Schools and parents want a first robot that a child can program from a tablet and watch carry out the program on the living-room floor. Cars that only steer make dull programs. We want a mecanum-wheel coding robot car: it drives ahead, slides sideways and spins on the spot. It should look like a small friendly race car with a character's head. It needs lit eyes and sound, and it must notice a wall in front of it.

Children of about eight will pick it up by whatever sticks out, push it along by hand and drop it off tables. It runs indoors on dry, hard floors. It talks to the tablet by Bluetooth and charges from any household USB-C lead. It must not move when it is switched on, nor drive while it is on the lead. The battery may be reached only with a tool.

| Target or limit | Value |
|---|---|
| Yearly volume | 50,000 |
| Factory cost, packed | 17 euros at most |
| Size, length × width × height | 190 × 180 × 150 mm at most |
| Mass | 650 g at most |
| Speed ahead, hard floor | 0.3 to 0.6 m/s |
| Ramp, driving ahead | 10 degrees |
| Play on one charge | 0.7 h at a mean draw of 3.5 W |
| Full charge from USB-C | within 8 h |
| Fall onto a hard floor | 850 mm, stays whole and shut |
| Wall sensing | white wall at 100 mm |
| Standards | EN 71, EN 62115 |

## Design

**What the floor and the fall ask for**

At the 650 g limit the car weighs 6.4 N. A 10 degree ramp takes 1.1 N, and I allow 0.3 N for rolling. On a 30 mm wheel radius, each of four wheels needs 1.4 × 0.030 / 4 = 0.011 N m. A fall from 850 mm brings 0.65 × 9.81 × 0.85 = 5.4 J, often onto one wheel. The fall, far more than driving, shapes the structure.

**Which way the rollers slant**

The wheels stand 94 mm apart lengthwise and 124 mm across. Seen from above, the top rollers can form an X or an O. In an X each wheel turns the car on a lever of (62 + 47)/√2 = 77 mm. In an O the lever is (62 − 47)/√2 = 11 mm, too little to spin the car. I take the X, so diagonal wheels share a hand and the hubs come in two hands.

**A wheel that runs round**

Eight rollers at 45 degrees sit on a 23.4 mm radius. Each is a barrel, 13.2 mm thick at the middle and 9.8 mm at the ends. Halfway between two rollers the axle still stands about 29.95 mm above the floor, so the ride is smooth. A soft TPE tread is moulded over a hard PP core that turns on a 2 mm steel pin.

A plain pin trapped between the hubs would be cheaper, but a fall could spread the lugs. The pin is therefore a cold-headed rivet, flared in the inner lug, which ties both lugs together. The hubs are PA6, ribbed behind each lobe. The lugs reach to about 0.7 mm from the floor, which suits hard floors only.

**Motors side by side**

A size 130 brushed motor turns at about 7,000 rpm on one lithium cell. Two motors end to end across the car need 2 × (25 + 3) mm of motor and terminals and 2 × 17.3 mm of gear case, 90.6 mm in all. That fits the width limit but makes the car 16 mm wider. Instead, each motor lies above its axle and 8.4 mm to one side of it. Left and right drives are one design turned half round, and the cans pass each other with about 1.8 mm between them.

**Four gear stages**

Each stage is 12 to 32 teeth, so four give 50.6 to 1.

- Speed: 7,000 / 50.6 = 138 rpm, or 0.43 m/s unloaded.
- Torque: the bridge's 0.42 A limit allows 1.5 N mm at the rotor. At 0.93 a stage, that gives 1.5 × 50.6 × 0.75 = 57 N mm at the wheel.
- Running torque: I count on 40% of that, 0.023 N m, twice what the ramp needs.

Three stages would run at 1.2 m/s and give only 0.009 N m, which fails both targets. One acetal compound gear serves three times in each drive, so twelve per car come from one tool. The last mesh carries 7.6 N on a 2.8 mm face. With a form factor of 0.25 that is 7.6 / (2.8 × 0.5 × 0.25) = 22 MPa at the tooth root.

**Keeping a blow off the shaft**

The output gear and wheel shaft are one acetal piece, 8.5 mm thick at the wheel. If the bearing ended at the case, the wheel's middle would overhang it by 24.7 mm. A nose on the gear cover reaches into the hub and cuts this to 6.3 mm.

In a hard landing, a sleeve in the hub closes 0.25 mm of play and lands on the nose. A sideways blow closes 0.3 mm, then goes through the nose and case into a wall of the tub. Two ribs carry it across to the wall behind the opposite drive, at the front by way of the ring round the speaker.

**Cell and electronics**

Three AA rechargeables would fit the size limit, but they add about 60 g and nearly 10 mm of height. A 3.7 V, 0.9 Ah pouch cell weighs 18 g and is 5 mm thick. It holds 3.3 Wh, which is 0.95 h at 3.5 W. It lies in a bay in the floor, behind a door with one captive screw.

The main board lies over it, and its tail brings the USB-C socket, charging lamp and slide switch to the rear wall. A 0.2 A charger needs 4.5 h plus the tapering end. The motor bridges sleep until the controller wakes them, and a plugged-in lead holds the drive supply off.

An infrared emitter and receiver look out through the front bracket, with a rib between them. Wheel encoders would make moves more exact, but four of them work against the cost target. Moves are timed instead.

**Body and face**

At 50,000 a year, a mould of 5,000 euros adds 0.10 euro per car, so every plastic piece is moulded. The body is ABS with 1.7 mm walls, split at 34 mm above the floor, where it is widest. The shell needs slides for its nose and winglet slots, the tub one for the bracket.

Orange trim is moulded in its colour, which saves painting. The head does not turn, which saves a fifth drive. A white baffle gives each of the four eye arcs its own light cell. Spoiler and winglets are separate pieces, because in the shell the space beneath them would be an undercut.

**One screw, one driver**

All 58 screws are the same 2.6 × 8 tapping screw. The drives drop into pockets in the tub, and a PP clamp with two screws holds each pair.

**Wires**

Each motor has a two-way plug. The eye harness runs down through the hollow neck with 70 mm of slack, so the top lifts off before it is unplugged. The cell's larger plug hangs through a window into the bay and pulls straight down once the cell is out.

**Assembly and service**

1. Build wheels, drives, head and top as units.
2. Fit the sensor, grille, speaker and main board to the tub.
3. Drop in the drives, clamp them and plug them in.
4. Plug in the head and screw the top on from below.
5. Fit the cell and door, then the wheels, each on one centre screw.

A wheel comes off with one screw and the top with four.

**Check against the brief**

| Target | Verdict |
|---|---|
| Volume, 50,000 | not shown: moulding and riveting capacity for 32 × 50,000 = 1.6 million rollers must be worked out |
| Cost | not costed; moulding, one screw, shared gears, timed moves and a fixed head serve it; parts and assembly must be priced before release |
| Size | met: 170 × 159 × 132 mm |
| Mass | not shown: 550 g is an estimate; the pieces' masses must be added up |
| Speed | 0.43 m/s unloaded; loaded speed to be tested |
| Ramp | met by calculation: 0.011 N m needed, 0.023 available |
| Play time | met by calculation: 0.95 h |
| Charge | 4.5 h plus taper; to be tested. To suit any USB-C lead, each CC pin needs 5.1 kΩ to ground, not in the model yet |
| Sliding sideways, spinning on the spot | given by the rollers' X; accuracy to be tested |
| Picked up by whatever sticks out | to be tested |
| Fall, 850 mm | to be tested |
| Wall at 100 mm | to be tested |
| No motion at switch-on or on the lead | to be tested |
| Bluetooth to the tablet | open: the main board still needs a radio |
| Lit eyes and sound | brightness and loudness to be tested |
| Pushed along by hand | open: see the last weak spot |
| Cell behind a tool | met: one screw |
| No hair wound in by a wheel | missed: see the weak spots |
| EN 71, EN 62115 | to be tested |

These weak spots stay open:

- Timed moves drift as the cell runs down and with the floor. The controller must correct for the cell's voltage, and the buyer must be asked what error is allowed.
- The wheel bearings have no seals, so hair can get in. It may be the hair of a child who lies beside the car, so before release the wheels must be guarded against winding it in, and tested with a lock of hair at a driven wheel. This need is missed, and the model doesn't have the guard. Hair can reach the nose through the 2 mm between wheel and body, and the roller pins through the 0.25 mm at each end of a roller. A collar round the nose would leave the rollers open, and they must stay bare to touch the floor. What has to be worked out is a form of hub, roller end and body that keeps hair from both places and still lets the rollers turn freely.
- There is no slipping clutch, so a child who forces a wheel turns the motor through the whole gear train. The 22 MPa covers the motor's torque alone. The tooth load of a forced wheel must be worked out, and a clutch added if the teeth can't bear it.

design.py (build123d, millimetres) builds the pieces and their assembly, and ends with product, the parts list, where each made piece names the folder of its shop programs. Its other words: bodies: what moves as one, the first standing still; joins: how the copies of a body hold; joints: a tree, each at 0 in the pose drawn; holds_by: the pair that keeps a setting, or hand, or load; flexible: thin and springy; couples: gears, screws, belts and cables; rolls: how it runs on the floor; cables: drawn only; order: each copy with the way it comes from, and how far; show: about six seconds of the product at work; set: formed after fitting; along: threaded on before the wire is fixed; yearly: how many are made in a year; spec: the ratings, loads, sizes and flows of such a product; turn: leaves its place by turning; drives: what moves each axis. Part 1 of 3:

FILE: design.py
"""Mecanum coding robot car: a moulded toy with four gear-motor drives, a lit face and one lithium cell."""

import math
from functools import cache

from build123d import *

# x runs across the car to its left, the nose points to -y, the origin lies on the floor amid the wheels.

# Mouldings and screws
WALL = 1.7
RIB = 1.2
DRAFT, SHUT_OFF = 1, 3
GAP = 0.15  # between mouldings that nest
SCREW = "TAPPING 2.6x8"  # the one screw of the toy
SCREW_D, SCREW_L, SCREW_HEAD_D, SCREW_HEAD_H = 2.6, 8, 4.9, 2.15
PILOT, CLEAR, BOSS, WELL, WELL_BORE = 2.05, 3.1, 5.4, 8.6, 5.8

# Running gear
WHEEL_R, WHEEL_W = 30, 31
AXLE_Y, WHEEL_X = 47, 62  # half the wheelbase, half the track
ROLLERS, ROLLER_SLANT = 8, 45
ROLLER_R, ROLLER_END_R, TREAD_L = 6.6, 4.9, 26.8
ROLLER_PITCH_R = WHEEL_R - ROLLER_R
CORE_L, CORE_R, CORE_END_R, CORE_BORE, CORE_LAND, CORE_WAIST = 27.5, 4.3, 3.5, 2.25, 11, 4  # hard core under the tread
PIN_D, PIN_CHAMFER, LUG_HOLE = 2, 0.2, 2.15
RIVET_D, RIVET_ANGLE, RIVET_RIM = 3.2, 100, 0.2  # a roller's pin is a countersunk rivet that ties its two lugs together
RIVET_BORE, RIVET_BORE_L = 1.3, 0.9  # its hollow tail, flared in the inner lug
HUB_T = 1.8
LUG_W, LUG_SPAN = 7, 31.6  # span: over the two lugs of a roller, along its pin
LOBE_R, LUG_RELIEF, LEAD_IN = 27.5, 1, 0.3
HUB_EYE = 14.6
LOBE_RIB = [(7.7, 8), (16, 8), (19.5, 3.3), (25.5, 3)]  # behind each lobe: radius and height
EDGE_RIB_R, EDGE_RIB_H = 17.4, 2.8  # from rib to rib, past the root of each lug
HUB_SCREWS, HUB_SCREW_R, HUB_JOINT = 4, 11.6, 4  # from the inner side
SOCKET_D, SLEEVE_PLAY = 12.2, 0.25  # in a fall the hub's sleeve lands on the drive's nose, and spares the shaft
SHAFT_D, SHAFT_FLATS, SHAFT_RAMP = 8.5, 7, 1.8
SHOULDER_X, SHAFT_END_X, END_PLAY = 56, 66, 0.3  # the shaft leaves its bearing inside the wheel

# Body
SEAM_Z = 34  # tub meets shell at the grille's lower corners
BODY_HALF = 42.8
FLOOR_Z, DECK_Z, BLOCK_Z = 17.5, 69, 96.5
NOSE_Y, CHIN_Y, CREASE_Y, TAIL_Y = -80.2, -73, -67, 71
STEP = [(16, DECK_Z), (22.5, 71), (35.5, 94), (43, BLOCK_Z)]  # up to the rear block, bevelled at its foot and its brow
SHOULDER_W, SHOULDER_H, SHOULDER_BACK, BILGE_H = 8.5, 4.8, 2.5, 7
TAIL_CORNER = 6.5
EDGE_R = 1.5
PAD_R, PAD_X = 24, 44.5  # round pads behind the wheels
RIDGE_X, RIDGE_T, RIDGE_R = 31.2, 2.8, 0.8
RIDGE = [(-78.6, 62), (-78.6, 65), (-59.5, 75.2), (-44.5, 75.2), (-44, 67.5), (CREASE_Y, 67.5)]
MARK_PITCH, MARK_W, MARK_L, MARK_Y, MARK_RISE = 8.9, 4.4, 9, -73, 0.7
SHELL_SCREWS = [(x, y) for x in (-34.5, 34.5) for y in (-21, 17)]  # a straight driver passes inside their towers to the grille's screws
TOWER_Z = 53

# Grille and bracket
GRILLE_Z, RIM_T = 46, 1.8
RIM_OUT = (42.5, 16.8, SHOULDER_W, SHOULDER_H)  # half width, half height, corner cuts
RIM_IN = (38.8, 14, 6.4, 3.7)
DISH_DEPTH, DISH_SLOPE, DISH_T = 5.7, 33, 1.45
DISH_Y = NOSE_Y + DISH_DEPTH + DISH_T
UPRIGHT_Y, UPRIGHT_T = DISH_Y + 0.6, 2.4  # carry the grille
FANG_TIP_X, FANG_X, FANG_FRONT_T, FANG_BACK_T = 23, 27, 2.8, 5.8
BRACKET_HALF, BRACKET_Z, BRACKET_Y, BRACKET_BACK_Y = 12.5, 29, -82.4, -71.7
LIP_Y, LIP_H = -85.3, 2.6
OPENING_X, OPENING_W, OPENING_Z, OPENING_H = 5.85, 9.3, 23.6, 4.9

# Head
HEAD_HALF, FACE_HALF, HEAD_BEVEL = 26.4, 19, 5
FACE_Y, HEAD_Y, HEAD_SEAM_Y, NAPE_Y, HEAD_BACK_Y = -61.3, -25, 1.5, 3, 9
HEAD_Z, HEAD_TOP_Z = 71, 124.3  # at HEAD_Y
BROW = [(-49.5, None), (FACE_Y, 116.5)]  # None: on the roof or floor
JAW = [(FACE_Y, 78.8), (-53.5, None)]
FACE_W, FACE_H, FACE_Z, FACE_R, FACE_T = 34, 32.6, 99.3, 5, 1.6
FACE_BACK_Y = FACE_Y + WALL + RIB
EYE_X, EYE_Z, EYE_W, EYE_H, EYE_R, EYE_LINE, EYE_SPLIT = 8.6, 100.9, 13.2, 15, 5.2, 2.9, 1.6
BAR_X, BAR_Y, BAR_L, BAR_W, BAR_H, BAR_NOSE = 10.1, -20, 41, 7.8, 6.8, 6
EAR_Y, EAR_Z, EAR_W, EAR_H, EAR_T, EAR_SLANT = -30.5, 98, 27, 29, 3.5, 5
PEG_D, BAR_PEGS, EAR_PEGS = 3, 18, 12
NECK_Y, NECK_SCREW_X, NECK_PAD, NECK_BORE = -22, 12, 1, (12, 6.5)
NECK_TOP_Z = HEAD_Z + WALL + 1.8
NECK_KEEPER_Y, NECK_KEEPER_H = -29, (4, 18)  # ribs of the lid over the neck: tip, height at tip and root
COLLAR = (33.5, 38)
BAFFLE_Y, BAFFLE_T, BAFFLE_SCREW_X = -49.5, 1.8, 21
BAFFLE_BACK_Y = BAFFLE_Y + BAFFLE_T
EYE_SCREW_X, EYE_SCREW_DZ, LID_JOINT_Y = 11, 13.4, -36
EYE_SCREWS = [(s * EYE_SCREW_X, EYE_Z + s * EYE_SCREW_DZ) for s in (-1, 1)]
LID_SCREWS = [(-x, z) for x, z in EYE_SCREWS]

# Spoiler and winglets
WING_Y, WING_Z, WING_T, WING_PITCH, WING_ARCH_R = 48.5, 114.5, 2.8, 7, 290  # middle of the leading edge
WING_CHORD, WING_TIP_CHORD = 22.5, 18
FIN_FRONT, FIN_REAR, FIN_T, FIN_R = (43.2, 42.8), (48, 85), 2.4, 1.2  # x and y of its ends
FIN = [(42.8, 111.7), (42.8, 108.7), (77, 108.7), (81, 111.8), (84.2, 116.2), (85, 118.3), (51, 116.6)]
STRUT_X, STRUT_T, STRUT_RAKE = 25, 3.4, 28
STRUT_FOOT_Y, STRUT_FOOT_L = 44.5, 14
STRUT_TAB_L, STRUT_TAB_H = 11, 5
WEB_Y, WEB_Z, WEB_T = 56.5, 106.5, 1.5  # lower edge of the web between the struts
WINGLET_Z, WINGLET_T, WINGLET_SKIN = 55.3, 4.6, 1.8
WINGLET_TIP_X, WINGLET_ROOT, WINGLET_TIP = 79.6, (-29.5, 12), (0.5, 27)  # leading and trailing edge
WINGLET_FIN = [(2, WINGLET_Z), (11.5, 61.8), (31.5, 60.5)]
WINGLET_HEEL_Y = 24.8
WINGLET_GROOVE = (46.8, -6.5, 26, 2.4, 0.4)  # along the root: x, y, length, width, depth
WINGLET_TAB, WINGLET_SCREW = (-14, 11), (35, -1.5)
WINGLET_PITCH, WINGLET_RIB = 7.8, 1.6  # underneath
WINGLET_ROOT_T, WINGLET_KEEL_X, WINGLET_CLEAR_Y = 8, 70, 22  # the tab's ribs run out toward the tip

# Drive: a size 130 motor and four spur stages, 50.6 to 1
MODULE, PINION_TEETH, WHEEL_TEETH, SHIFT, BACKLASH = 0.5, 12, 32, 0.3, 0.12
STAGE = WHEEL_TEETH / PINION_TEETH
CENTRES = MODULE * (PINION_TEETH + WHEEL_TEETH) / 2
TRAIN_WAYS = (55, 165, 80, -10)  # from the output to gears 3, 2, 1 and the motor
GEAR_W, GEAR_L, GEAR_STEP, GEAR_FIRST_Z, GEAR_BORE = 2.2, 5.8, 2.8, 3, 2.15
GEAR_PIN_L, GEAR_BOSS = 10, 4.1
PINION_Z, PINION_L = 2.2, 4
OUTPUT_Z = GEAR_FIRST_Z + 3 * GEAR_STEP
JOURNAL_D, JOURNAL_Z, JOURNAL_END = 4.7, 5.4, 2.1
JOURNAL_CORE, JOURNAL_CORE_Z = 2.7, 28  # its core pin meets that of the wheel screw's hole
DRIVE_X = 20  # the motor's seat; the drive's own z runs outward from here
CASE_T, CASE_DEPTH, CASE_SIDE = 1.5, 17.3, 1.3
CASE_HALF, CASE_TOP, CASE_BOTTOM = 17.5, 33.5, FLOOR_Z + WALL - WHEEL_R
CASE = [(-8, CASE_BOTTOM), (8, CASE_BOTTOM), (CASE_HALF, -3), (CASE_HALF, CASE_TOP), (-CASE_HALF, CASE_TOP), (-CASE_HALF, -3)]
CASE_SCREWS = [(-12.7, -0.8), (12.7, -0.8), (8, 28.6)]
NOSE_D, NOSE_L = 13, SHOULDER_X - END_PLAY - DRIVE_X  # its end takes the wheel's inward thrust
STOP_Z, STOP_HALF, STRUT_Y = 27.5, 5, 2.6  # walls behind the drives, and two ribs that strut them apart
MOTOR_D, MOTOR_FLATS, MOTOR_L, MOTOR_CAP, MOTOR_TAB_L, MOTOR_TAB_R = 20.1, 15.1, 25, 5, 3, 6.6
MOTOR_BOSS_D, MOTOR_BOSS_H, MOTOR_SHAFT_D, MOTOR_SHAFT_L = 6.1, 1.6, 2, 9
MOTOR_RPM, MOTOR_PEAK, STAGE_EFFICIENCY = 7000, 0.0015, 0.93  # on 3.7 V behind the bridge, and at the 0.42 A that it allows
CRADLE_L = 9
CLAMP_T, CLAMP_SCREW_X, CLAMP_JOINT_Z = 1.6, 14.3, 38
CLAMP_Z = WHEEL_R + CASE_TOP

# Cell, boards and speaker
CELL_W, CELL_L, CELL_T, CELL_BOARD_L = 34, 51.5, 5, 4.5
FOAM_T = 3  # free; the door squeezes it to 2
BAY_HALF, BAY_Y, BAY_Z, BAY_T = 17.8, 32, 26, 1.4
BAY_WINDOW = (35, 15.5)  # in the roof: the cell's plug hangs through it, with a finger's room on each side
CELL_Y, CELL_Z = BAY_Y - 0.5 - CELL_L, BAY_Z - CELL_T
DOOR_T, DOOR_TAB_X, DOOR_TAB_W, DOOR_SCREW_Y, DOOR_EAR_Z = 1.5, 10, 6, BAY_Y + 5, 21.7
DOOR_TAB_L, DOOR_RIB_W, DOOR_RIB_H = 3.6, 2.3, 1.5  # ribs along both edges keep the door on its tongues when the cell falls on it
WASHER_D, WASHER_T = 5.6, 0.5  # keeps the screw in the door
DOOR_SEAT_Z = DOOR_EAR_Z + WASHER_T
BOARD_T, BOARD_HALF, BOARD_TAIL_HALF, BOARD_END_Y = 1.2, 27.5, 18.5, 68.3
BOARD_Z = SEAM_Z - BOARD_T
BOARD_SCREWS = [(-24, -23.5), (24, -23.5), (-24, 23.5), (24, 23.5), (13.5, 57)]
BOARD_HOLE = 3
USB_X, USB_OPENING = 4, (13, 7.2)  # for the body of a USB-C plug
SWITCH_X, SWITCH_Y = -10, 66
LAMP_X, LAMP_OPENING = 14.5, (2.4, 1.8)  # the charging lamp
SENSOR_HALF, SENSOR_H = 14, 16
SENSOR_Y, SENSOR_Z = BRACKET_BACK_Y + 1.3, FLOOR_Z + WALL
KEEPER_Z = SENSOR_Z + SENSOR_H + 0.2  # a rib of the grille panel keeps the sensor board in its slot
OPTO_D, OPTO_FLANGE, OPTO_H, OPTO_PITCH, OPTO_HOLE = 3, 3.8, 5.2, 2.54, 0.9  # 3 mm lens case (T-1)
OPTO_SPOTS = [(x, OPENING_Z - SENSOR_Z) for x in (-OPENING_X, OPENING_X)]  # emitter, receiver
SPEAKER_Z = FLOOR_Z + WALL + 1
PH_PITCH, PH_HOLE, PH_H, PH_PLUG_H = 2, 0.75, 6, 8  # JST PH
XH_PITCH, XH_HOLE, XH_L, XH_W, XH_H, XH_PLUG_H = 2.5, 1, 7.4, 5.75, 7, 9.8  # JST XH, 2 poles
SOCKETS = {  # on the main board: x, y, ways
    "front left": (-8, -22.5, 2), "front right": (8, -22.5, 2), "rear left": (-8, 22.5, 2), "rear right": (8, 22.5, 2),
    "speaker": (16, -22.5, 2), "sensor": (-14, -15, 4), "eyes": (-2, 16, 4)}
CELL_SOCKET, EYE_SOCKET, SENSOR_SOCKET = (0, -23.5, 2, XH_PITCH), (-7.5, -7, 4), (0, 12.1, 4)  # on the boards' backs
EYE_BOARD_HALF = 17
WIRE, THIN_WIRE = 1.1, 0.9

# Slide switch and speaker, as sold
SLIDE_SWITCH_L = 8.6  # body length along the travel
SLIDE_SWITCH_W = 4.4  # body width
SLIDE_SWITCH_H = 4.5  # body height, along the lever
SLIDE_SWITCH_TURN = 90  # 0: lever up from the board, 90: lever level with the board
SLIDE_SWITCH_MID = 2.2  # height of the body's middle above the board
SLIDE_SWITCH_LEVER = 4  # how far the lever stands out
SLIDE_SWITCH_LEVER_X = 2  # lever size along the travel
SLIDE_SWITCH_LEVER_Y = 1.5  # lever size across
SLIDE_SWITCH_TRAVEL = 2  # travel from one position to the next
SLIDE_SWITCH_WAYS = 2  # positions
SLIDE_SWITCH_PINS = [[-2, 0], [0, 0], [2, 0]]  # pins' places on the board, x and y
SLIDE_SWITCH_PEGS = [-4.1, 4.1]  # x of the frame's solder legs, if it has them
SLIDE_SWITCH_PIN = 0.6  # pin width
SPEAKER_D = 20  # outside diameter
SPEAKER_H = 4  # depth over all
SPEAKER_RIM = 1.6  # width of the gasket on the rim
SPEAKER_RIM_H = 0.5  # gasket thickness
SPEAKER_TRAY = 2  # basket depth, rim to floor
SPEAKER_FLOOR = 14.6  # diameter of the basket's floor
SPEAKER_CUP = 10  # magnet cup diameter
SPEAKER_VENT = 1.6  # vents in the floor


def tan(degrees):
    return math.tan(math.radians(degrees))


def polar(r, degrees):
    return r * math.cos(math.radians(degrees)), r * math.sin(math.radians(degrees))


UP, DOWN, FORWARD, BACK = (0, 0, 1), (0, 0, -1), (0, -1, 0), (0, 1, 0)
TRAIN = [tuple(sum(polar(CENTRES, way)[i] for way in TRAIN_WAYS[:k]) for i in (0, 1)) for k in range(5)]
MOTOR_U, MOTOR_V = TRAIN[4]
GEAR_SEATS = [(*TRAIN[3 - k], GEAR_FIRST_Z + k * GEAR_STEP) for k in range(3)]
CLAMP_SCREWS = [(-s * CLAMP_SCREW_X, s * MOTOR_U) for s in (-1, 1)]
TUB_CLAMP_SCREWS = [(x, axle + y) for axle in (-AXLE_Y, AXLE_Y) for x, y in CLAMP_SCREWS]
BONNET_ANGLE = math.degrees(math.atan2(DECK_Z - GRILLE_Z - RIM_OUT[1], CREASE_Y - NOSE_Y))
BONNET = Plane((0, CREASE_Y, DECK_Z), x_dir=(1, 0, 0), z_dir=(0, *polar(1, 90 + BONNET_ANGLE)))


def level(z):
    return Plane.XY.offset(z)


def across(y):
    """The upright plane at y, drawn in x and z; its normal points forward."""
    return Plane.XZ.offset(-y)


def along(x):
    """The upright plane at x, drawn in y and z."""
    return Plane.YZ.offset(x)


def rect(x0, x1, y0, y1):
    return [(x0, y0), (x1, y0), (x1, y1), (x0, y1)]


def centred(w, h, x=0, y=0):
    return rect(x - w / 2, x + w / 2, y - h / 2, y + h / 2)


def octagon(half_w, half_h, cut_w, cut_h, y=0):
    side = [(half_w - cut_w, -half_h), (half_w, cut_h - half_h), (half_w, half_h - cut_h), (half_w - cut_w, half_h)]
    return [(u, y + v) for u, v in side + [(-u, -v) for u, v in side]]


def prism(plane, outline, height, draft=0, corner=0):
    """An outline extruded from a plane, to either side, narrowing by its draft."""
    with BuildPart() as solid:
        with BuildSketch() as sketch:
            Polygon(*outline, align=None)
            if corner:
                fillet(sketch.vertices(), corner)
        extrude(amount=abs(height), taper=draft)
        if height < 0:
            mirror(about=Plane.XY, mode=Mode.REPLACE)
    return solid.part.moved(plane.location)


def stub(at, way, d, length, draft=0):
    """A round post or hole, d across at its start, narrowing by its draft or widening if that is negative."""
    seat = Plane(at, z_dir=way)
    return Solid.make_cone(d / 2, d / 2 - length * tan(draft), length, seat) if draft else Solid.make_cylinder(d / 2, length, seat)


def pilot(at, way, depth):
    """The cored hole that a screw cuts its thread in."""
    return stub(at, way, PILOT, depth, 0.55 * DRAFT)


def ruled(*sections):
    """Flat facets through sections that are given by their corners."""
    facets = [(a[k - 1], a[k], b[k], b[k - 1]) for a, b in zip(sections, sections[1:]) for k in range(len(a))]
    return Solid(Shell([Face(Wire.make_polygon(corners)) for corners in (sections[0], *facets, sections[-1])])).fix()


def inward(outline, by):
    """A convex outline, drawn anticlockwise, with every side moved in."""
    corners = [Vector(*p) for p in outline]
    normals = [Vector(0, 0, 1).cross(b - a).normalized() for a, b in zip(corners, corners[1:] + corners[:1])]
    return [tuple(p + (m + n) * (by / (1 + m.dot(n))))[:2] for p, m, n in zip(corners, normals[-1:] + normals, normals)]


def both_sides(solid):
    return [solid, solid.mirror(Plane.YZ)]


# ---------------------------------------------------------------- outer forms

def flank(z):
    """Half the body's width at a height."""
    return BODY_HALF - abs(z - SEAM_Z) * tan(DRAFT)


def stern(way, inset):
    """The body's drafted tail and its two cut corners, from the seam up or down."""
    slope = TAIL_CORNER / SHOULDER_W
    y, x = TAIL_Y - inset, BODY_HALF - SHOULDER_W - inset * tan(math.degrees(math.atan(slope)) / 2)
    plan = [(60, -100), (60, y - (60 - x) * slope), (x, y)]
    return prism(level(SEAM_Z), plan + [(-u, v) for u, v in plan[::-1]], way * 70, DRAFT)


def pads(way, inset):
    """The round pads behind the wheels; under the seam they run down to the floor, round the gear cases."""
    r, out = PAD_R - inset, PAD_X - inset
    chord = math.sqrt(r ** 2 - (SEAM_Z - WHEEL_R) ** 2)
    with BuildPart() as pad:
        with BuildSketch(along(BODY_HALF - 12)):
            with Locations((-AXLE_Y, 0), (AXLE_Y, 0)):
                if way > 0:
                    with Locations((0, WHEEL_R)):
                        Circle(r)
                else:
                    side = [(10 - inset / 4, FLOOR_Z + inset), (chord - 0.6, FLOOR_Z + BILGE_H + 0.5 + inset / 2), (chord, SEAM_Z)]
                    Polygon(*side, *[(-u, v) for u, v in side[::-1]], align=None)
        extrude(amount=15)
        add(prism(level(SEAM_Z), centred(2 * out, 200), way * 30, DRAFT), mode=Mode.INTERSECT)
        mirror(about=Plane.YZ)
    return pad.part


@cache
def shell_form(inset=0):
    """The body above the seam: bonnet, deck, step and rear block, with chamfered shoulders. Open to the front."""
    nose = NOSE_Y - 5
    spine = [(nose, DECK_Z - (CREASE_Y - nose) * tan(BONNET_ANGLE)), (CREASE_Y, DECK_Z), *STEP, (TAIL_Y + 5, BLOCK_Z)]
    sections = []
    for y, top in spine:
        shoulder, foot, back = top - SHOULDER_H, SEAM_Z - 5, y + SHOULDER_BACK * ((y, top) in STEP)
        side = [(BODY_HALF + 5 * tan(DRAFT), back, foot), (flank(shoulder), back, shoulder), (flank(shoulder) - SHOULDER_W, y, top)]
        sections.append(side + [(-x, y, z) for x, y, z in side[::-1]])
    with BuildPart() as form:
        add(ruled(*sections))
        if inset:
            offset(amount=-inset, kind=Kind.INTERSECTION)
        add(stern(1, inset), mode=Mode.INTERSECT)
        if not inset:
            fillet([e for e in form.edges() if e.center().Z > SEAM_Z + 1 and e.center().Y > nose + 1], EDGE_R)
        add(pads(1, inset) & stern(1, inset + 0.05))
    return form.part


@cache
def tub_form(inset=0):
    """The body under the seam, with its chamfered chin and bilges. Open to the front."""
    chin_z, keel = GRILLE_Z - RIM_OUT[1], BODY_HALF - SHOULDER_W
    chin = Vector(0, CHIN_Y - NOSE_Y, FLOOR_Z - chin_z)
    facets = [Plane((0, CHIN_Y, FLOOR_Z), z_dir=Vector(1, 0, 0).cross(chin)),
              Plane((RIM_OUT[0] - SHOULDER_W, NOSE_Y, chin_z), z_dir=Vector(SHOULDER_W, 0, SHOULDER_H).cross(chin)),
              Plane((keel, 0, FLOOR_Z), z_dir=(-BILGE_H, 0, SHOULDER_W)),
              Plane((BODY_HALF, 0, SEAM_Z), z_dir=(-1, 0, tan(DRAFT))),
              Plane((0, TAIL_Y - TAIL_CORNER + 2, FLOOR_Z), z_dir=(0, -1, 1)),
              level(FLOOR_Z)]
    with BuildPart() as form:
        add(stern(-1, inset))
        split(bisect_by=Plane.YZ)
        for facet in facets:
            split(bisect_by=facet.offset(inset))
        mirror(about=Plane.YZ)
        if not inset:
            fillet([e for e in form.edges() if e.center().Z < SEAM_Z - 0.1], EDGE_R - 0.5)
        add(pads(-1, inset) & stern(-1, inset + 0.05))
    return form.part


def head_floor(y):
    return HEAD_Z - (y - HEAD_Y) * tan(DRAFT)


def head_roof(y):
    return HEAD_TOP_Z + (y - HEAD_Y) * tan(DRAFT)


def head_side(y):
    return HEAD_HALF + (y - HEAD_Y) * tan(DRAFT)


@cache
def head_form(inset=0):
    """The head ahead of its seam: a cube with every edge bevelled, drafted toward the face."""
    back, reach = HEAD_SEAM_Y + 15, head_side(HEAD_SEAM_Y) + 0.5
    profile = [(back, head_roof(back)), *[(y, z or head_roof(y)) for y, z in BROW], *[(y, z or head_floor(y)) for y, z in JAW], (back, head_floor(back))]
    bevelled = inward(profile, HEAD_BEVEL * (reach - FACE_HALF) / (HEAD_HALF - FACE_HALF))
    with BuildPart() as form:
        add(ruled(*[[(x, y, z) for y, z in outline] for x, outline in ((-reach, bevelled), (-FACE_HALF, profile), (FACE_HALF, profile), (reach, bevelled))]))
        for side in (-1, 1):
            split(bisect_by=Plane((side * HEAD_HALF, HEAD_Y, 0), z_dir=(-side, tan(DRAFT), 0)))
        if inset:
            offset(amount=-inset, kind=Kind.INTERSECTION)
        split(bisect_by=across(HEAD_SEAM_Y))
        if not inset:
            fillet([e for e in form.edges() if e.center().Y < HEAD_SEAM_Y - 0.1], EDGE_R)
    return form.part


def head_rim(inset=0):
    """The head's outline at its seam."""
    half_h, cut = (head_roof(HEAD_SEAM_Y) - head_floor(HEAD_SEAM_Y)) / 2, head_side(HEAD_SEAM_Y) - FACE_HALF
    return inward(octagon(head_side(HEAD_SEAM_Y), half_h, cut, cut * HEAD_BEVEL / (HEAD_HALF - FACE_HALF), (HEAD_Z + HEAD_TOP_Z) / 2), inset)


def dish_form(grow, y0=NOSE_Y, y1=NOSE_Y + DISH_DEPTH):
    """The grille's hollow between two depths, grown all round."""
    return ruled(*[[(x, y, z) for x, z in inward(octagon(*RIM_IN, GRILLE_Z), (y - NOSE_Y) * tan(DISH_SLOPE) - grow)] for y in (y0, y1)])


# ---------------------------------------------------------------- body

def bay_form(grow=0):
    """The cell's bay and the pocket of the door's ear, grown all round."""
    low = FLOOR_Z - 1
    return [prism(level(low), centred(2 * (BAY_HALF + grow), 2 * (BAY_Y + grow)), BAY_Z + grow - low, DRAFT / 2),
            prism(level(low), rect(-5.2 - grow, 5.2 + grow, BAY_Y - 2, DOOR_SCREW_Y + 4.1 + grow), DOOR_SEAT_Z + grow - low, DRAFT / 2)]


def door_slots():
    return [prism(level(BAY_Z + 3), centred(DOOR_TAB_W + 1.8, 4.4, x, -BAY_Y - 1.2), FLOOR_Z + WALL - BAY_Z - 3, SHUT_OFF) for x in (-DOOR_TAB_X, DOOR_TAB_X)]


def axle_notches():
    r = NOSE_D / 2 + GAP
    with BuildPart() as notches:
        with BuildSketch(along(PAD_X - WALL - 1)):
            with Locations((-AXLE_Y, WHEEL_R), (AXLE_Y, WHEEL_R)):
                Circle(r)
                Polygon((-r, 0), (r, 0), (r + 0.4, 6), (-r - 0.4, 6), align=None)
        extrude(amount=30)
        mirror(about=Plane.YZ)
    return notches.part


def axle_arches():
    return [arch for y in (-AXLE_Y, AXLE_Y) for arch in both_sides(stub((PAD_X - WALL - 1, y, WHEEL_R), (1, 0, 0), NOSE_D + GAP, 30))]


def tail_notches():
    """Openings at the seam for the USB-C plug, the switch's lever and the charging lamp."""
    w, low, high = USB_OPENING[0] / 2, SEAM_Z + 1.6 - USB_OPENING[1] / 2, SEAM_Z + 1.6 + USB_OPENING[1] / 2
    usb = [(USB_X - w, low), (USB_X + w, low), (USB_X + w + 0.3, SEAM_Z), (USB_X + w, high), (USB_X - w, high), (USB_X - w - 0.3, SEAM_Z)]
    lever = [(SWITCH_X - 2.8, SEAM_Z), (SWITCH_X + 2.8, SEAM_Z), (SWITCH_X + 2.5, SEAM_Z + 3.5), (SWITCH_X - 2.5, SEAM_Z + 3.5)]
    w, high = LAMP_OPENING[0] / 2, SEAM_Z + LAMP_OPENING[1]
    lamp = [(LAMP_X - w - 0.15, SEAM_Z), (LAMP_X + w + 0.15, SEAM_Z), (LAMP_X + w, high), (LAMP_X - w, high)]
    return [prism(across(TAIL_Y - WALL - 1), outline, -30) for outline in (usb, lever, lamp)]


def nose_face(foot):
    """The drafted face behind the grille's rim."""
    return Plane((0, NOSE_Y + 0.02, foot), z_dir=(0, 1, -tan(0.6 * DRAFT)))


def bracket_form(front, foot=FLOOR_Z):
    """The bracket's block outside the chin."""
    def section(z):
        half = BRACKET_HALF - (BRACKET_Z - z) * tan(DRAFT)
        return [(x, y, z) for x, y in rect(-half, half, front - (BRACKET_Z - z) * tan(DRAFT), CHIN_Y + 1)]
    return ruled(section(foot), section(BRACKET_Z))


def bracket_openings():
    return [prism(across(BRACKET_Y - 25), centred(OPENING_W + 0.5, OPENING_H + 0.5, x, OPENING_Z), BRACKET_Y - 25.3 - BRACKET_BACK_Y, DRAFT / 2 + 0.05) for x in (-OPENING_X, OPENING_X)]


def make_chassis_tub():
    floor, bury = FLOOR_Z + WALL, FLOOR_Z + 1
    with BuildPart() as inner:  # what stands on the floor
        add(bay_form(BAY_T))
        for x, y in SHELL_SCREWS:
            add(stub((x, y, TOWER_Z), DOWN, WELL, TOWER_Z - bury, -DRAFT))
        for x, y in BOARD_SCREWS:
            add(stub((x, y, BOARD_Z), DOWN, BOSS, BOARD_Z - bury, -DRAFT / 2))
        for x, y in TUB_CLAMP_SCREWS:
            add(stub((x, y, CLAMP_JOINT_Z), DOWN, BOSS, CLAMP_JOINT_Z - bury, -DRAFT / 2))
        add(stub((0, DOOR_SCREW_Y, DOOR_SEAT_Z + SCREW_L), DOWN, BOSS, SCREW_L, -DRAFT / 2))
        add(stub((0, -AXLE_Y, bury), UP, SPEAKER_D + 3.2, STOP_Z - bury, DRAFT / 2))  # the front struts bear on the speaker's ring
        add(prism(level(bury), rect(-BRACKET_HALF, BRACKET_HALF, NOSE_Y + 0.1, BRACKET_BACK_Y + 0.1), BRACKET_Z - bury, DRAFT / 2))
        for axle in (-AXLE_Y, AXLE_Y):  # ribs that pocket each drive
            add(both_sides(prism(level(bury), rect(DRIVE_X - 0.1 - WALL, DRIVE_X - 0.1, axle - STOP_HALF, axle + STOP_HALF), STOP_Z - bury, DRAFT / 2)))
            for way in (-1, 1):
                add(prism(level(bury), centred(2 * DRIVE_X - WALL, RIB + 0.3, 0, axle + way * STRUT_Y), STOP_Z - bury, DRAFT / 2))
                add(both_sides(prism(level(bury), centred(8, RIB + 0.2, DRIVE_X + 4.6, axle + way * (CASE_HALF + 0.8)), 12.5, DRAFT / 2)))
                add(both_sides(prism(level(bury), rect(DRIVE_X + CASE_DEPTH + GAP, PAD_X, axle + way * 8 - 0.7, axle + way * 8 + 0.7), 8, DRAFT / 2)))
        for x in (-11.7, 0, 11.7):  # the middle one screens the receiver from the emitter
            add(prism(level(bury), rect(x - 0.7, x + 0.7, BRACKET_BACK_Y - 1, SENSOR_Y - GAP / 2), 9, DRAFT / 2))
        slot_back = SENSOR_Y + BOARD_T + GAP
        add(both_sides(prism(level(bury), rect(SENSOR_HALF + GAP, SENSOR_HALF + 1.6, NOSE_Y, slot_back + 1.4), 9, DRAFT / 2)))
        add(both_sides(prism(level(bury), rect(SENSOR_HALF - 2.5, SENSOR_HALF + 1.6, slot_back, slot_back + 1.4), 9, DRAFT / 2)))
        lean = (GRILLE_Z - bury) * tan(DRAFT / 2)
        add(both_sides(prism(level(bury), rect(FANG_X - 4.4, FANG_X + 4.4, UPRIGHT_Y - lean, UPRIGHT_Y + UPRIGHT_T + lean), GRILLE_Z + 3.5 - bury, DRAFT / 2)))
        add(both_sides(prism(level(bury), centred(1.6, 7, FANG_X, UPRIGHT_Y + 3.6), 20, DRAFT / 2)))
        with Locations((0, 0, SEAM_Z + 20)):
            above = Box(2 * BODY_HALF - 6, 200, 40, mode=Mode.PRIVATE)
        add(tub_form(1) + above.moved(Location((0, 0, -0.5))), mode=Mode.INTERSECT)
    with BuildPart() as tub:
        add(tub_form())
        add(tub_form(WALL), mode=Mode.SUBTRACT)
        split(bisect_by=nose_face(GRILLE_Z - RIM_OUT[1]))
        add(dish_form(DISH_T + 0.1, NOSE_Y - 1, DISH_Y), mode=Mode.SUBTRACT)
        add(bracket_form(BRACKET_Y) - tub_form(1))
        add(bracket_form(LIP_Y) & prism(level(FLOOR_Z), centred(40, 6, 0, LIP_Y + 2), LIP_H))
        add(inner.part)
        for y in (-12, 8):  # tongues that guide the shell
            add(both_sides(prism(level(bury), rect(BODY_HALF - 5, BODY_HALF - 1.3, y - 0.75, y + 0.75), SEAM_Z - bury, DRAFT / 2) & tub_form(1)))
            add(both_sides(prism(level(SEAM_Z - 1), rect(BODY_HALF - 4.9, BODY_HALF - WALL - 0.1, y - 0.6, y + 0.6), 3.5, 2 * DRAFT)))
        add(bay_form(), mode=Mode.SUBTRACT)
        add(both_sides(prism(level(BAY_Z + 0.5), rect(BAY_HALF - 1.6, BAY_HALF + 0.5, -BAY_Y - 0.5, 1.5 - BAY_Y), FLOOR_Z + DOOR_T - BAY_Z - 0.5, DRAFT / 2)))  # stops of the door
        add(door_slots(), mode=Mode.SUBTRACT)
        add(prism(level(BAY_Z - 1), centred(*BAY_WINDOW, 0, 0.2 - BAY_Y + BAY_WINDOW[1] / 2), 3, corner=5), mode=Mode.SUBTRACT)
        add([axle_notches(), tail_notches()[0], *bracket_openings()], mode=Mode.SUBTRACT)
        add(both_sides(prism(level(BRACKET_Z + 1), rect(OPENING_X - OPTO_D, OPENING_X + OPTO_D, SENSOR_Y - OPTO_H - 0.8, SENSOR_Y), OPENING_Z - BRACKET_Z - 1, DRAFT)), mode=Mode.SUBTRACT)  # the sensor's lenses come down through these
        add(stub((0, -AXLE_Y, SPEAKER_Z), UP, SPEAKER_D + 0.2, STOP_Z - SPEAKER_Z, -DRAFT / 2), mode=Mode.SUBTRACT)
        add(stub((0, -AXLE_Y, floor), UP, SPEAKER_D - 2 * SPEAKER_RIM, 2), mode=Mode.SUBTRACT)
        with BuildSketch(level(FLOOR_Z)):  # sound slots
            for k in range(-2, 3):
                with Locations((0, -AXLE_Y + 3.2 * k)):
                    SlotOverall(15 - 1.6 * k * k, 1.8)
        extrude(amount=WALL, mode=Mode.SUBTRACT)
        slot = [(-CLEAR / 2, GRILLE_Z - 1.5), (CLEAR / 2, GRILLE_Z - 1.5), (CLEAR / 2 + 0.1, GRILLE_Z + 4), (-CLEAR / 2 - 0.1, GRILLE_Z + 4)]
        add(both_sides(prism(across(UPRIGHT_Y + 4), [(FANG_X + x, z) for x, z in slot], 5)), mode=Mode.SUBTRACT)
        for x, y in SHELL_SCREWS:
            add([stub((x, y, TOWER_Z - WALL), DOWN, WELL_BORE, TOWER_Z - FLOOR_Z, -DRAFT), stub((x, y, TOWER_Z), DOWN, CLEAR, 3)], mode=Mode.SUBTRACT)
        for (x, y), top in [(p, BOARD_Z) for p in BOARD_SCREWS] + [(p, CLAMP_JOINT_Z) for p in TUB_CLAMP_SCREWS]:
            add(pilot((x, y, top), DOWN, top - floor), mode=Mode.SUBTRACT)
        add(pilot((0, DOOR_SCREW_Y, DOOR_SEAT_Z), UP, SCREW_L), mode=Mode.SUBTRACT)
    return tub.part


def make_battery_door():
    half, end, top, floor = BAY_HALF - 0.25, BAY_Y - 0.3, FLOOR_Z + DOOR_T, FLOOR_Z + WALL
    with BuildPart() as door:
        add(prism(level(FLOOR_Z), centred(2 * half, 2 * end), DOOR_T, corner=1))
        for x in (-DOOR_TAB_X, DOOR_TAB_X):  # tongues that lie on the tub's floor
            tongue = [(-end, top - 0.5), (1.5 - end, top - 0.5), (1.3 - end, floor + 1.4), (-end - DOOR_TAB_L, floor + 1.4), (-end - DOOR_TAB_L, floor + 0.4), (0.6 - end - DOOR_TAB_L, floor), (-end, floor)]
            add(prism(along(x - DOOR_TAB_W / 2), tongue, DOOR_TAB_W))
        add(both_sides(prism(level(top), rect(half - DOOR_RIB_W, half, 2 - end, end - 1), DOOR_RIB_H, DRAFT)))
        fillet([e for e in door.edges(Select.LAST).filter_by(Axis.Y).group_by(Axis.Z)[0] if abs(e.center().X) < half - 1], 0.6)
        add(both_sides(prism(level(top), rect(7, half - DOOR_RIB_W / 2, CELL_Y - 0.5 - RIB, CELL_Y - 0.5), CELL_Z + 1.3 - top, DRAFT)))  # keep the cell off its plug
        ear = [(end - 0.5, FLOOR_Z), (end + 1.9, FLOOR_Z), (end + 2.1, DOOR_EAR_Z - DOOR_T), (DOOR_SCREW_Y + 3.4, DOOR_EAR_Z - DOOR_T), (DOOR_SCREW_Y + 3.4, DOOR_EAR_Z), (end + 0.6, DOOR_EAR_Z), (end + 0.4, top), (end - 0.5, top)]
        add(prism(along(-5), ear, 10) & prism(level(FLOOR_Z), centred(9.8, 30, 0, end), 5, DRAFT))
        add(stub((0, DOOR_SCREW_Y, DOOR_EAR_Z), DOWN, CLEAR, DOOR_T), mode=Mode.SUBTRACT)
    return door.part


def marks(grow=0):
    with BuildPart() as oblongs:
        with BuildSketch(level(DECK_Z - 12)):
            with Locations((0, MARK_Y)), GridLocations(MARK_PITCH, 1, 3, 1):
                SlotOverall(MARK_L * math.cos(math.radians(BONNET_ANGLE)) + 2 * grow, MARK_W + 2 * grow, rotation=90)
        extrude(amount=15)
    return oblongs.part


def strut_slots():
    slot = rect(STRUT_X - STRUT_T / 2 + 0.25, STRUT_X + STRUT_T / 2 - 0.25, STRUT_FOOT_Y + 1.4, STRUT_FOOT_Y + 1.7 + STRUT_TAB_L)
    return both_sides(prism(level(BLOCK_Z + 0.5), slot, -STRUT_TAB_H - 0.5, DRAFT / 2))


def winglet_slots():
    slot = rect(WINGLET_TAB[0] - 0.1, WINGLET_TAB[1] + 0.1, WINGLET_Z - WINGLET_ROOT_T - 0.1, WINGLET_Z + 0.05)
    return both_sides(prism(along(BODY_HALF - 4), slot, 30) - shell_form(WALL))


def make_body_shell():
    ceiling = DECK_Z - WALL
    with BuildPart() as inner:  # bosses under the deck
        for x, y in SHELL_SCREWS:
            add(stub((x, y, TOWER_Z), UP, BOSS, DECK_Z - TOWER_Z, -DRAFT / 2))
        add(both_sides(stub((*WINGLET_SCREW, WINGLET_Z), UP, BOSS, 14, -DRAFT / 2)))
        add(both_sides(stub((NECK_SCREW_X, NECK_Y, ceiling - NECK_PAD), UP, BOSS + 1, NECK_PAD, -DRAFT)))
        add(both_sides(prism(level(BLOCK_Z - 1), centred(STRUT_T + 2.2, STRUT_TAB_L + 3, STRUT_X, STRUT_FOOT_Y + 1.55 + STRUT_TAB_L / 2), 1 - STRUT_TAB_H, DRAFT)))
        add(shell_form(1), mode=Mode.INTERSECT)
    with BuildPart() as ridge:
        add(prism(along(RIDGE_X - RIDGE_T), RIDGE, 2 * RIDGE_T))
        add(prism(level(DECK_Z - 7), centred(RIDGE_T + 0.3, 60, RIDGE_X, -60), 15, 1.5 * DRAFT), mode=Mode.INTERSECT)
        fillet([e for e in ridge.edges() if e.center().Z > RIDGE[-1][1] + 0.1], RIDGE_R)
        add(shell_form(1), mode=Mode.SUBTRACT)
    with BuildPart() as collar:  # the head stands on it
        add(prism(level(DECK_Z - 0.5), centred(*COLLAR, 0, NECK_Y - 2), 4, DRAFT, 5))
        add(prism(level(DECK_Z + 4), centred(COLLAR[0] - 2.8, COLLAR[1] - 2.8, 0, NECK_Y - 2), -4.5, DRAFT, 3.6), mode=Mode.SUBTRACT)
        add(head_form(), mode=Mode.SUBTRACT)
    with BuildPart() as shell:
        add(shell_form())
        add(shell_form(WALL), mode=Mode.SUBTRACT)
        split(bisect_by=nose_face(SEAM_Z))
        add(dish_form(DISH_T + 0.1, NOSE_Y - 1, DISH_Y), mode=Mode.SUBTRACT)
        add([inner.part, collar.part, *both_sides(ridge.part)])
        add([marks(0.1), *strut_slots(), *winglet_slots(), *tail_notches(), *axle_arches()], mode=Mode.SUBTRACT)
        for x, y in SHELL_SCREWS:
            add(pilot((x, y, TOWER_Z), UP, ceiling - TOWER_Z - 1), mode=Mode.SUBTRACT)
        add(both_sides(pilot((*WINGLET_SCREW, WINGLET_Z), UP, 10)), mode=Mode.SUBTRACT)
        add(prism(level(ceiling - 1), centred(NECK_BORE[0] + 3.1, NECK_BORE[1] + 3.1, 0, NECK_Y), WALL + 1, corner=1.5), mode=Mode.SUBTRACT)
        add(both_sides(stub((NECK_SCREW_X, NECK_Y, DECK_Z), DOWN, CLEAR, WALL + NECK_PAD)), mode=Mode.SUBTRACT)
    return shell.part


def make_bonnet_strip():
    with BuildPart() as oblongs:
        add(marks())
        split(bisect_by=BONNET.offset(MARK_RISE), keep=Keep.BOTTOM)
        chamfer([e for face in oblongs.faces().filter_by(BONNET) for e in face.edges()], 0.35)
    with BuildPart() as strip:  # joins the three marks under the bonnet
        add(prism(level(DECK_Z - 12), centred(3 * MARK_PITCH + 2, MARK_L + 0.4, 0, MARK_Y + 0.2), 15, corner=1))
        split(bisect_by=BONNET.offset(-WALL), keep=Keep.BOTTOM)
        add(oblongs.part)
        split(bisect_by=BONNET.offset(-WALL - RIB))
        for k in (-1, 0, 1):
            add(prism(level(DECK_Z - 10), centred(1.9, 5, k * MARK_PITCH, MARK_Y), 15, DRAFT / 2).split(BONNET.offset(-0.8), Keep.BOTTOM), mode=Mode.SUBTRACT)
    return strip.part


def make_grille_panel():
    with BuildPart() as panel:
        add(dish_form(DISH_T, NOSE_Y, DISH_Y))
        add(dish_form(0), mode=Mode.SUBTRACT)
        add(both_sides(stub((FANG_X, DISH_Y, GRILLE_Z), BACK, BOSS + 2.4, UPRIGHT_Y - DISH_Y)))
        add(both_sides(stub((FANG_X, UPRIGHT_Y, GRILLE_Z), FORWARD, BOSS + 0.1, 3)), mode=Mode.SUBTRACT)
        add(prism(across(DISH_Y), rect(-SENSOR_HALF + 2, SENSOR_HALF - 2, KEEPER_Z, KEEPER_Z + RIB), DISH_Y - SENSOR_Y - BOARD_T, DRAFT))
    return panel.part


def make_grille_rim():
    back, front, t = NOSE_Y + DISH_DEPTH, NOSE_Y - RIM_T, FANG_BACK_T / 2
    point = [(FANG_TIP_X, GRILLE_Z), (FANG_TIP_X + 3, GRILLE_Z - t), (RIM_OUT[0], GRILLE_Z - t), (RIM_OUT[0], GRILLE_Z + t), (FANG_TIP_X + 3, GRILLE_Z + t)]
    fang = ruled([(x, back, z) for x, z in point], [(x, front, z) for x, z in inward(point, (FANG_BACK_T - FANG_FRONT_T) / 2)])
    with BuildPart() as rim:
        with BuildSketch(across(NOSE_Y)) as frame:
            Polygon(*octagon(*RIM_OUT, GRILLE_Z), align=None)
            Polygon(*octagon(*RIM_IN, GRILLE_Z), align=None, mode=Mode.SUBTRACT)
            fillet(frame.vertices(), 1)
        extrude(amount=RIM_T)
        chamfer(rim.faces().sort_by(Axis.Y)[0].outer_wire().edges(), 0.4)
        add(both_sides(fang & dish_form(-0.1, front, back)))
        add(both_sides(stub((FANG_X, back, GRILLE_Z), BACK, BOSS - 0.2, UPRIGHT_Y - back)))
        add(both_sides(pilot((FANG_X, UPRIGHT_Y, GRILLE_Z), FORWARD, SCREW_L - UPRIGHT_T + 0.7)), mode=Mode.SUBTRACT)
    return rim.part


def winglet_hollow():
    """Pockets between ribs that run along the span; the heel is skin alone, and clears the rear wheel."""
    root, low = flank(WINGLET_Z - WINGLET_T) + 0.1, WINGLET_Z - WINGLET_ROOT_T - 0.5
    depth, wide, (x, y) = WINGLET_Z - WINGLET_SKIN - low, WINGLET_PITCH - WINGLET_RIB, WINGLET_SCREW
    outline = [(root, WINGLET_ROOT[0]), (WINGLET_TIP_X, WINGLET_TIP[0]), (WINGLET_TIP_X, WINGLET_TIP[1] - WINGLET_RIB), (root, WINGLET_ROOT[1] - WINGLET_RIB)]
    plan = prism(level(low), inward(outline, WINGLET_SKIN), depth, DRAFT)
    pockets = [prism(level(low), centred(2 * WINGLET_TIP_X, wide, root, y + k * WINGLET_PITCH), depth + 1, DRAFT / 2) & plan for k in range(-3, 4)]
    heel = prism(level(low), rect(root, WINGLET_TIP_X - WINGLET_SKIN, WINGLET_CLEAR_Y, 45), depth, DRAFT)
    in_tab = [prism(level(low), rect(x - wide / 2, root - 0.6, y + k * WINGLET_PITCH - wide / 2, y + k * WINGLET_PITCH + wide / 2), depth, DRAFT / 2) for k in (-1, 0, 1)]
    return [*pockets, heel, *in_tab]


def winglet_heel():
    """The slanted back of the upturned tip."""
    y, z = WINGLET_FIN[-1]
    return Plane((0, y, z), z_dir=(0, WINGLET_Z - WINGLET_T - z, y - WINGLET_HEEL_Y))


def make_left_winglet():
    root, low = flank(WINGLET_Z - WINGLET_T) + 0.1, WINGLET_Z - WINGLET_T
    plan = [(root, WINGLET_ROOT[0]), (WINGLET_TIP_X, WINGLET_TIP[0]), (WINGLET_TIP_X, WINGLET_TIP[1]), (root, WINGLET_ROOT[1])]
    fin = [(WINGLET_FIN[0][0], low + 1), (40, low + 1), (40, WINGLET_FIN[-1][1]), *WINGLET_FIN[::-1]]
    with BuildPart() as winglet:
        add(prism(level(low), plan, WINGLET_T, DRAFT))
        chamfer(winglet.faces().sort_by(Axis.Z)[-1].edges().sort_by(Axis.Y)[0], 0.8)
        add(prism(along(WINGLET_TIP_X - 4), fin, 5) & prism(level(low), rect(WINGLET_TIP_X - 2.6, WINGLET_TIP_X, -10, 50), 15, DRAFT))
        split(bisect_by=winglet_heel())
        add(prism(level(low), rect(WINGLET_SCREW[0] - 5, root + 1, *WINGLET_TAB), WINGLET_T, DRAFT))
        keel = [(0, WINGLET_Z), (0, WINGLET_Z - WINGLET_ROOT_T), (root + 3, WINGLET_Z - WINGLET_ROOT_T), (WINGLET_KEEL_X, low), (WINGLET_KEEL_X, WINGLET_Z)]
        lead = WINGLET_TAB[0] + 2 * WINGLET_PITCH
        under = [(WINGLET_SCREW[0] - 5, WINGLET_TAB[0]), (WINGLET_KEEL_X - 10, WINGLET_TAB[0]), (WINGLET_TIP_X - 1, lead), (WINGLET_TIP_X - 1, WINGLET_TIP[1] - 0.6),
                 (root + 1, WINGLET_ROOT[1] + 0.2), (root + 1, WINGLET_TAB[1]), (WINGLET_SCREW[0] - 5, WINGLET_TAB[1])]
        add(prism(level(low), under, -WINGLET_T, DRAFT) & prism(across(WINGLET_TIP[1]), keel, 60))
        add(winglet_hollow(), mode=Mode.SUBTRACT)
        x, y, length, width, depth = WINGLET_GROOVE
        add(prism(level(WINGLET_Z), centred(width, length, x, y), -depth, 20, 0.8), mode=Mode.SUBTRACT)
        add(stub((*WINGLET_SCREW, WINGLET_Z), DOWN, CLEAR, WINGLET_SKIN), mode=Mode.SUBTRACT)
    return winglet.part


def make_right_winglet():
    with BuildPart() as winglet:
        add(make_left_winglet())
        mirror(about=Plane.YZ, mode=Mode.REPLACE)
    return winglet.part


SPOILER = Location((0, STRUT_FOOT_Y, BLOCK_Z), (-STRUT_RAKE, 0, 0))  # its own z runs up the struts
WING = Plane((0, WING_Y, WING_Z), x_dir=(1, 0, 0), z_dir=(0, *polar(1, 180 + WING_PITCH)))


def arch(rise, ahead=0):
    """All that lies under the wing's arched surface."""
    return stub(WING.from_local_coords((0, -WING_ARCH_R, ahead)), -WING.z_dir, 2 * (WING_ARCH_R + rise), 120)


def on_wing(x, y):
    return Vector(x, y, WING_Z + WING_T / 2 + (y - WING_Y) * tan(WING_PITCH) - x * x / (2 * WING_ARCH_R))


def make_spoiler():
    rake = Vector(0, *polar(1, 90 - STRUT_RAKE))
    front, rear = on_wing(*FIN_FRONT), on_wing(*FIN_REAR)
    out = (rear - front).cross(rake).normalized()
    taper = FIN_T / 2 - 14 * tan(DRAFT)
    blade = [(FIN_T / 2, 0), (taper, 14), (-taper, 14), (-FIN_T / 2, 0), (-taper, -14), (taper, -14)]
    fin = ruled(*[[tuple(end + out * u + rake * v) for u, v in blade] for end in (front * 1.3 - rear * 0.3, rear * 1.3 - front * 0.3)]) & prism(along(35), FIN, 20, corner=FIN_R)
    top, heel = on_wing(STRUT_X, WING_Y + 5).Z - WING_T / 2, STRUT_FOOT_Y + STRUT_FOOT_L
    tab, lead, trail = STRUT_FOOT_Y + 1.5, tan(STRUT_RAKE - DRAFT), tan(STRUT_RAKE + DRAFT)
    side = [(STRUT_FOOT_Y + (top - BLOCK_Z) * lead, top), (STRUT_FOOT_Y, BLOCK_Z), (tab, BLOCK_Z), (tab, BLOCK_Z - STRUT_TAB_H), (tab + STRUT_TAB_L - STRUT_TAB_H * trail, BLOCK_Z - STRUT_TAB_H),
            (tab + STRUT_TAB_L, BLOCK_Z), (heel, BLOCK_Z), (heel + (top + 1.5 - BLOCK_Z) * trail, top + 1.5)]
    strut = prism(along(STRUT_X - 3), side, 6) & prism(Plane(SPOILER).offset(28), centred(STRUT_T, 80, STRUT_X), -40, 0.8 * DRAFT)
    web = prism(Plane((0, WEB_Y, WEB_Z), x_dir=(1, 0, 0), z_dir=rake).offset(14), centred(2 * STRUT_X, WEB_T + 0.3), -14, 0.8 * DRAFT) & arch(0)
    trailing = [Plane(SPOILER).to_local_coords(on_wing(x, WING_Y + chord)) for x, chord in ((-FIN_REAR[0], WING_TIP_CHORD), (0, WING_CHORD), (FIN_REAR[0], WING_TIP_CHORD))]
    with BuildPart() as spoiler:
        with BuildSketch(Plane(SPOILER)):
            with BuildLine():
                edge = ThreePointArc(*[(p.X, p.Y) for p in trailing])
                Polyline(edge @ 1, (FIN_REAR[0], -30), (-FIN_REAR[0], -30), edge @ 0)
            make_face()
        extrude(amount=50, taper=-DRAFT)
        add(arch(WING_T / 2), mode=Mode.INTERSECT)
        add(arch(-WING_T / 2, 1), mode=Mode.SUBTRACT)
        split(bisect_by=Plane(front, z_dir=-out))
        split(bisect_by=Plane((-front.X, front.Y, front.Z), z_dir=(out.X, -out.Y, -out.Z)))
        add([*both_sides(fin), *both_sides(strut), web])
    with BuildPart() as upright:
        add(spoiler.part.moved(SPOILER.inverse()))
    return upright.part


# ---------------------------------------------------------------- head

BARS = [Location((x, BAR_Y, head_roof(BAR_Y)), (DRAFT, 0, 0)) for x in (-BAR_X, BAR_X)]
EARS = [Location(Plane((s * head_side(EAR_Y), EAR_Y, EAR_Z), x_dir=(tan(DRAFT), s, 0), z_dir=(s, -tan(DRAFT), 0))) for s in (-1, 1)]


def peg_holes(seat, spots, length=WALL + 0.1):
    """Holes in which a trim's pegs are cemented."""
    return [stub((x, y, -WALL), UP, PEG_D + GAP, length).moved(seat) for x, y in spots]


BAR_SPOTS, EAR_SPOTS = [(0, 2 + s * BAR_PEGS / 2) for s in (-1, 1)], [(s * EAR_PEGS / 2, 0) for s in (-1, 1)]

def neck_opening(depth=3):
    return prism(level(HEAD_Z + WALL + 0.5), centred(2 * NECK_SCREW_X + BOSS + 0.6, NECK_BORE[1] + 3.3, 0, NECK_Y), -depth - 0.5, corner=2)


def make_head_shell():
    with BuildPart() as bosses:  # carry the baffle
        with BuildSketch(across(BAFFLE_Y)):
            with Locations((BAFFLE_SCREW_X + 2.5, EYE_Z)):
                SlotCenterToCenter(5, BOSS - 0.4)
        extrude(amount=12, taper=-DRAFT / 2)
        add(head_form(1), mode=Mode.INTERSECT)
    with BuildPart() as head:
        add(head_form())
        add(head_form(WALL), mode=Mode.SUBTRACT)
        add(both_sides(bosses.part))
        add(both_sides(pilot((BAFFLE_SCREW_X, BAFFLE_Y, EYE_Z), FORWARD, SCREW_L - BAFFLE_T + 0.7)), mode=Mode.SUBTRACT)
        add(prism(across(FACE_Y + WALL), centred(FACE_W + 0.2, FACE_H + 0.2, 0, FACE_Z), 3, corner=FACE_R + 0.1), mode=Mode.SUBTRACT)
        add(neck_opening(), mode=Mode.SUBTRACT)
        for seats, spots in ((BARS, BAR_SPOTS), (EARS, EAR_SPOTS)):
            add([hole for seat in seats for hole in peg_holes(seat, spots)], mode=Mode.SUBTRACT)
    return head.part


def lid_form(inset, y0, y1):
    """The back of the head, bevelled at 45 degrees, between two depths."""
    return ruled(*[[(x, y, z) for x, z in head_rim(inset + max(y - NAPE_Y, 0) + (y - HEAD_SEAM_Y) * tan(DRAFT))] for y in (y0, NAPE_Y, y1)])


def neck_keeper():
    """A rib that reaches over the neck's flange, and backs it while its screw is driven."""
    (tip, root), back, low = NECK_KEEPER_H, HEAD_BACK_Y - 1, NECK_TOP_Z
    rise = (back - NECK_KEEPER_Y) * tan(DRAFT / 2)
    side = [(NECK_KEEPER_Y, low + 1.2), (NECK_KEEPER_Y + 2, low + rise), (back - 2.5, low), (back, low + 2.5), (back, low + root), (NECK_KEEPER_Y, low + tip)]
    return prism(along(NECK_SCREW_X - 2), side, 4) & prism(across(back), centred(WALL, 4 * root, NECK_SCREW_X, low), 50, 0.55 * DRAFT)


def make_head_lid():
    lip = WALL + GAP
    with BuildPart() as lid:
        add(lid_form(0, HEAD_SEAM_Y, HEAD_BACK_Y))
        fillet([e for e in lid.edges() if e.center().Y > HEAD_SEAM_Y + 0.1], EDGE_R - 0.5)
        add(prism(across(HEAD_SEAM_Y), head_rim(lip), 2, 2 * DRAFT))
        add(lid_form(lip + RIB, HEAD_SEAM_Y - 3, HEAD_BACK_Y - WALL), mode=Mode.SUBTRACT)
        add(both_sides(neck_keeper()))
        for x, z in LID_SCREWS:
            add(stub((x, LID_JOINT_Y, z), BACK, WELL, HEAD_BACK_Y - 1 - LID_JOINT_Y, -DRAFT / 2))
            add([stub((x, LID_JOINT_Y + WALL, z), BACK, WELL_BORE, HEAD_BACK_Y - LID_JOINT_Y, -DRAFT / 2), stub((x, LID_JOINT_Y, z), BACK, CLEAR, 3)], mode=Mode.SUBTRACT)
    return lid.part


def make_neck():  # clamps the head to the deck and leads its wires down
    top = NECK_TOP_Z
    with BuildPart() as neck:
        add(prism(level(HEAD_Z), centred(35, 19, 0, NECK_Y), top - HEAD_Z, corner=3) & head_form(WALL))
        add(prism(level(top), centred(NECK_BORE[0] + 2.9, NECK_BORE[1] + 2.9, 0, NECK_Y), DECK_Z - WALL - top, DRAFT / 2, 1.8))
        add(both_sides(stub((NECK_SCREW_X, NECK_Y, DECK_Z), UP, BOSS, top - DECK_Z, -DRAFT / 2)))
        add(prism(level(top), centred(NECK_BORE[0] + 0.2, NECK_BORE[1] + 0.2, 0, NECK_Y), -12, DRAFT / 2, 0.8), mode=Mode.SUBTRACT)
        add(both_sides(pilot((NECK_SCREW_X, NECK_Y, DECK_Z), UP, SCREW_L)), mode=Mode.SUBTRACT)
    return neck.part


def eye_arcs(grow=0):
    """The two eyes, each a rounded ring split into an upper and a lower arc."""
    with BuildSketch(across(FACE_Y + FACE_T - 0.1)) as arcs:
        with Locations((-EYE_X, EYE_Z), (EYE_X, EYE_Z)):
            RectangleRounded(EYE_W + 2 * grow, EYE_H + 2 * grow, EYE_R + grow)
            RectangleRounded(EYE_W - 2 * (EYE_LINE + grow), EYE_H - 2 * (EYE_LINE + grow), EYE_R - EYE_LINE - grow, mode=Mode.SUBTRACT)
            Rectangle(EYE_W + 2, EYE_SPLIT - 2 * grow, mode=Mode.SUBTRACT)
    return arcs.sketch


def make_face_plate():
    with BuildPart() as face:
        add(prism(across(FACE_BACK_Y), centred(FACE_W + 2, FACE_H + 1.2, 0, FACE_Z - 0.5), RIB, corner=FACE_R + 1))  # flange
        add(prism(across(FACE_Y + WALL), centred(FACE_W, FACE_H, 0, FACE_Z), WALL + 0.1, corner=FACE_R))
        add(prism(across(FACE_BACK_Y), centred(FACE_W - 2.4, FACE_H - 2.6, 0, FACE_Z), WALL + RIB + 0.1 - FACE_T, corner=FACE_R - 1.2), mode=Mode.SUBTRACT)
        extrude(eye_arcs(0.1), FACE_T, mode=Mode.SUBTRACT)
    return face.part


def make_eye_lens():
    with BuildPart() as lens:
        add(prism(across(FACE_BACK_Y - 0.2), centred(FACE_W - 2.8, FACE_H - 3, 0, FACE_Z), WALL + RIB - 0.1 - FACE_T, corner=FACE_R - 1.4))  # diffuser
        extrude(eye_arcs(), FACE_T)
    return lens.part


def light_cells():
    return [prism(across(FACE_BACK_Y), centred(15.4, 8.4, x * 8.3, EYE_Z + z * 4.8), FACE_BACK_Y - BAFFLE_BACK_Y, DRAFT / 2) for x in (-1, 1) for z in (-1, 1)]


def make_light_baffle():  # one cell for each arc; carries the eye board and the lid
    with BuildPart() as baffle:
        with BuildSketch(across(BAFFLE_BACK_Y)):
            with Locations((0, EYE_Z)):
                RectangleRounded(36, 34, 4)
                SlotOverall(2 * BAFFLE_SCREW_X + 5.4, 7)
                with GridLocations(2 * BAFFLE_SCREW_X, 1, 2, 1):
                    Circle(CLEAR / 2, mode=Mode.SUBTRACT)
        extrude(amount=BAFFLE_T)
        add(prism(across(BAFFLE_Y), centred(35, 20.8, 0, EYE_Z), BAFFLE_Y - FACE_BACK_Y, DRAFT / 2))
        add(light_cells(), mode=Mode.SUBTRACT)
        for x, z in EYE_SCREWS:
            add(stub((x, BAFFLE_Y, z), FORWARD, BOSS + 1.4, 5.4, DRAFT / 2))
            add(pilot((x, BAFFLE_BACK_Y, z), FORWARD, SCREW_L), mode=Mode.SUBTRACT)
        for x, z in LID_SCREWS:
            add(stub((x, LID_JOINT_Y, z), FORWARD, BOSS, LID_JOINT_Y - BAFFLE_BACK_Y, -DRAFT / 2))
            add(pilot((x, LID_JOINT_Y, z), FORWARD, LID_JOINT_Y - BAFFLE_BACK_Y), mode=Mode.SUBTRACT)
    return baffle.part


def bar_pockets():
    nose = Plane((0, BAR_NOSE - BAR_L / 2, BAR_H), z_dir=(0, BAR_H - 1.6, 0.3 - BAR_NOSE)).offset(1.8)
    spans = [(-BAR_L / 2 + 2.2, BAR_SPOTS[0][1] - 1.6), (BAR_SPOTS[0][1] + 1.6, BAR_SPOTS[1][1] - 1.6), (BAR_SPOTS[1][1] + 1.6, BAR_L / 2 - 2)]
    return [prism(level(0), rect(1.8 - BAR_W / 2, BAR_W / 2 - 1.8, *span), BAR_H - 1.8, 3 * DRAFT).split(nose) for span in spans]
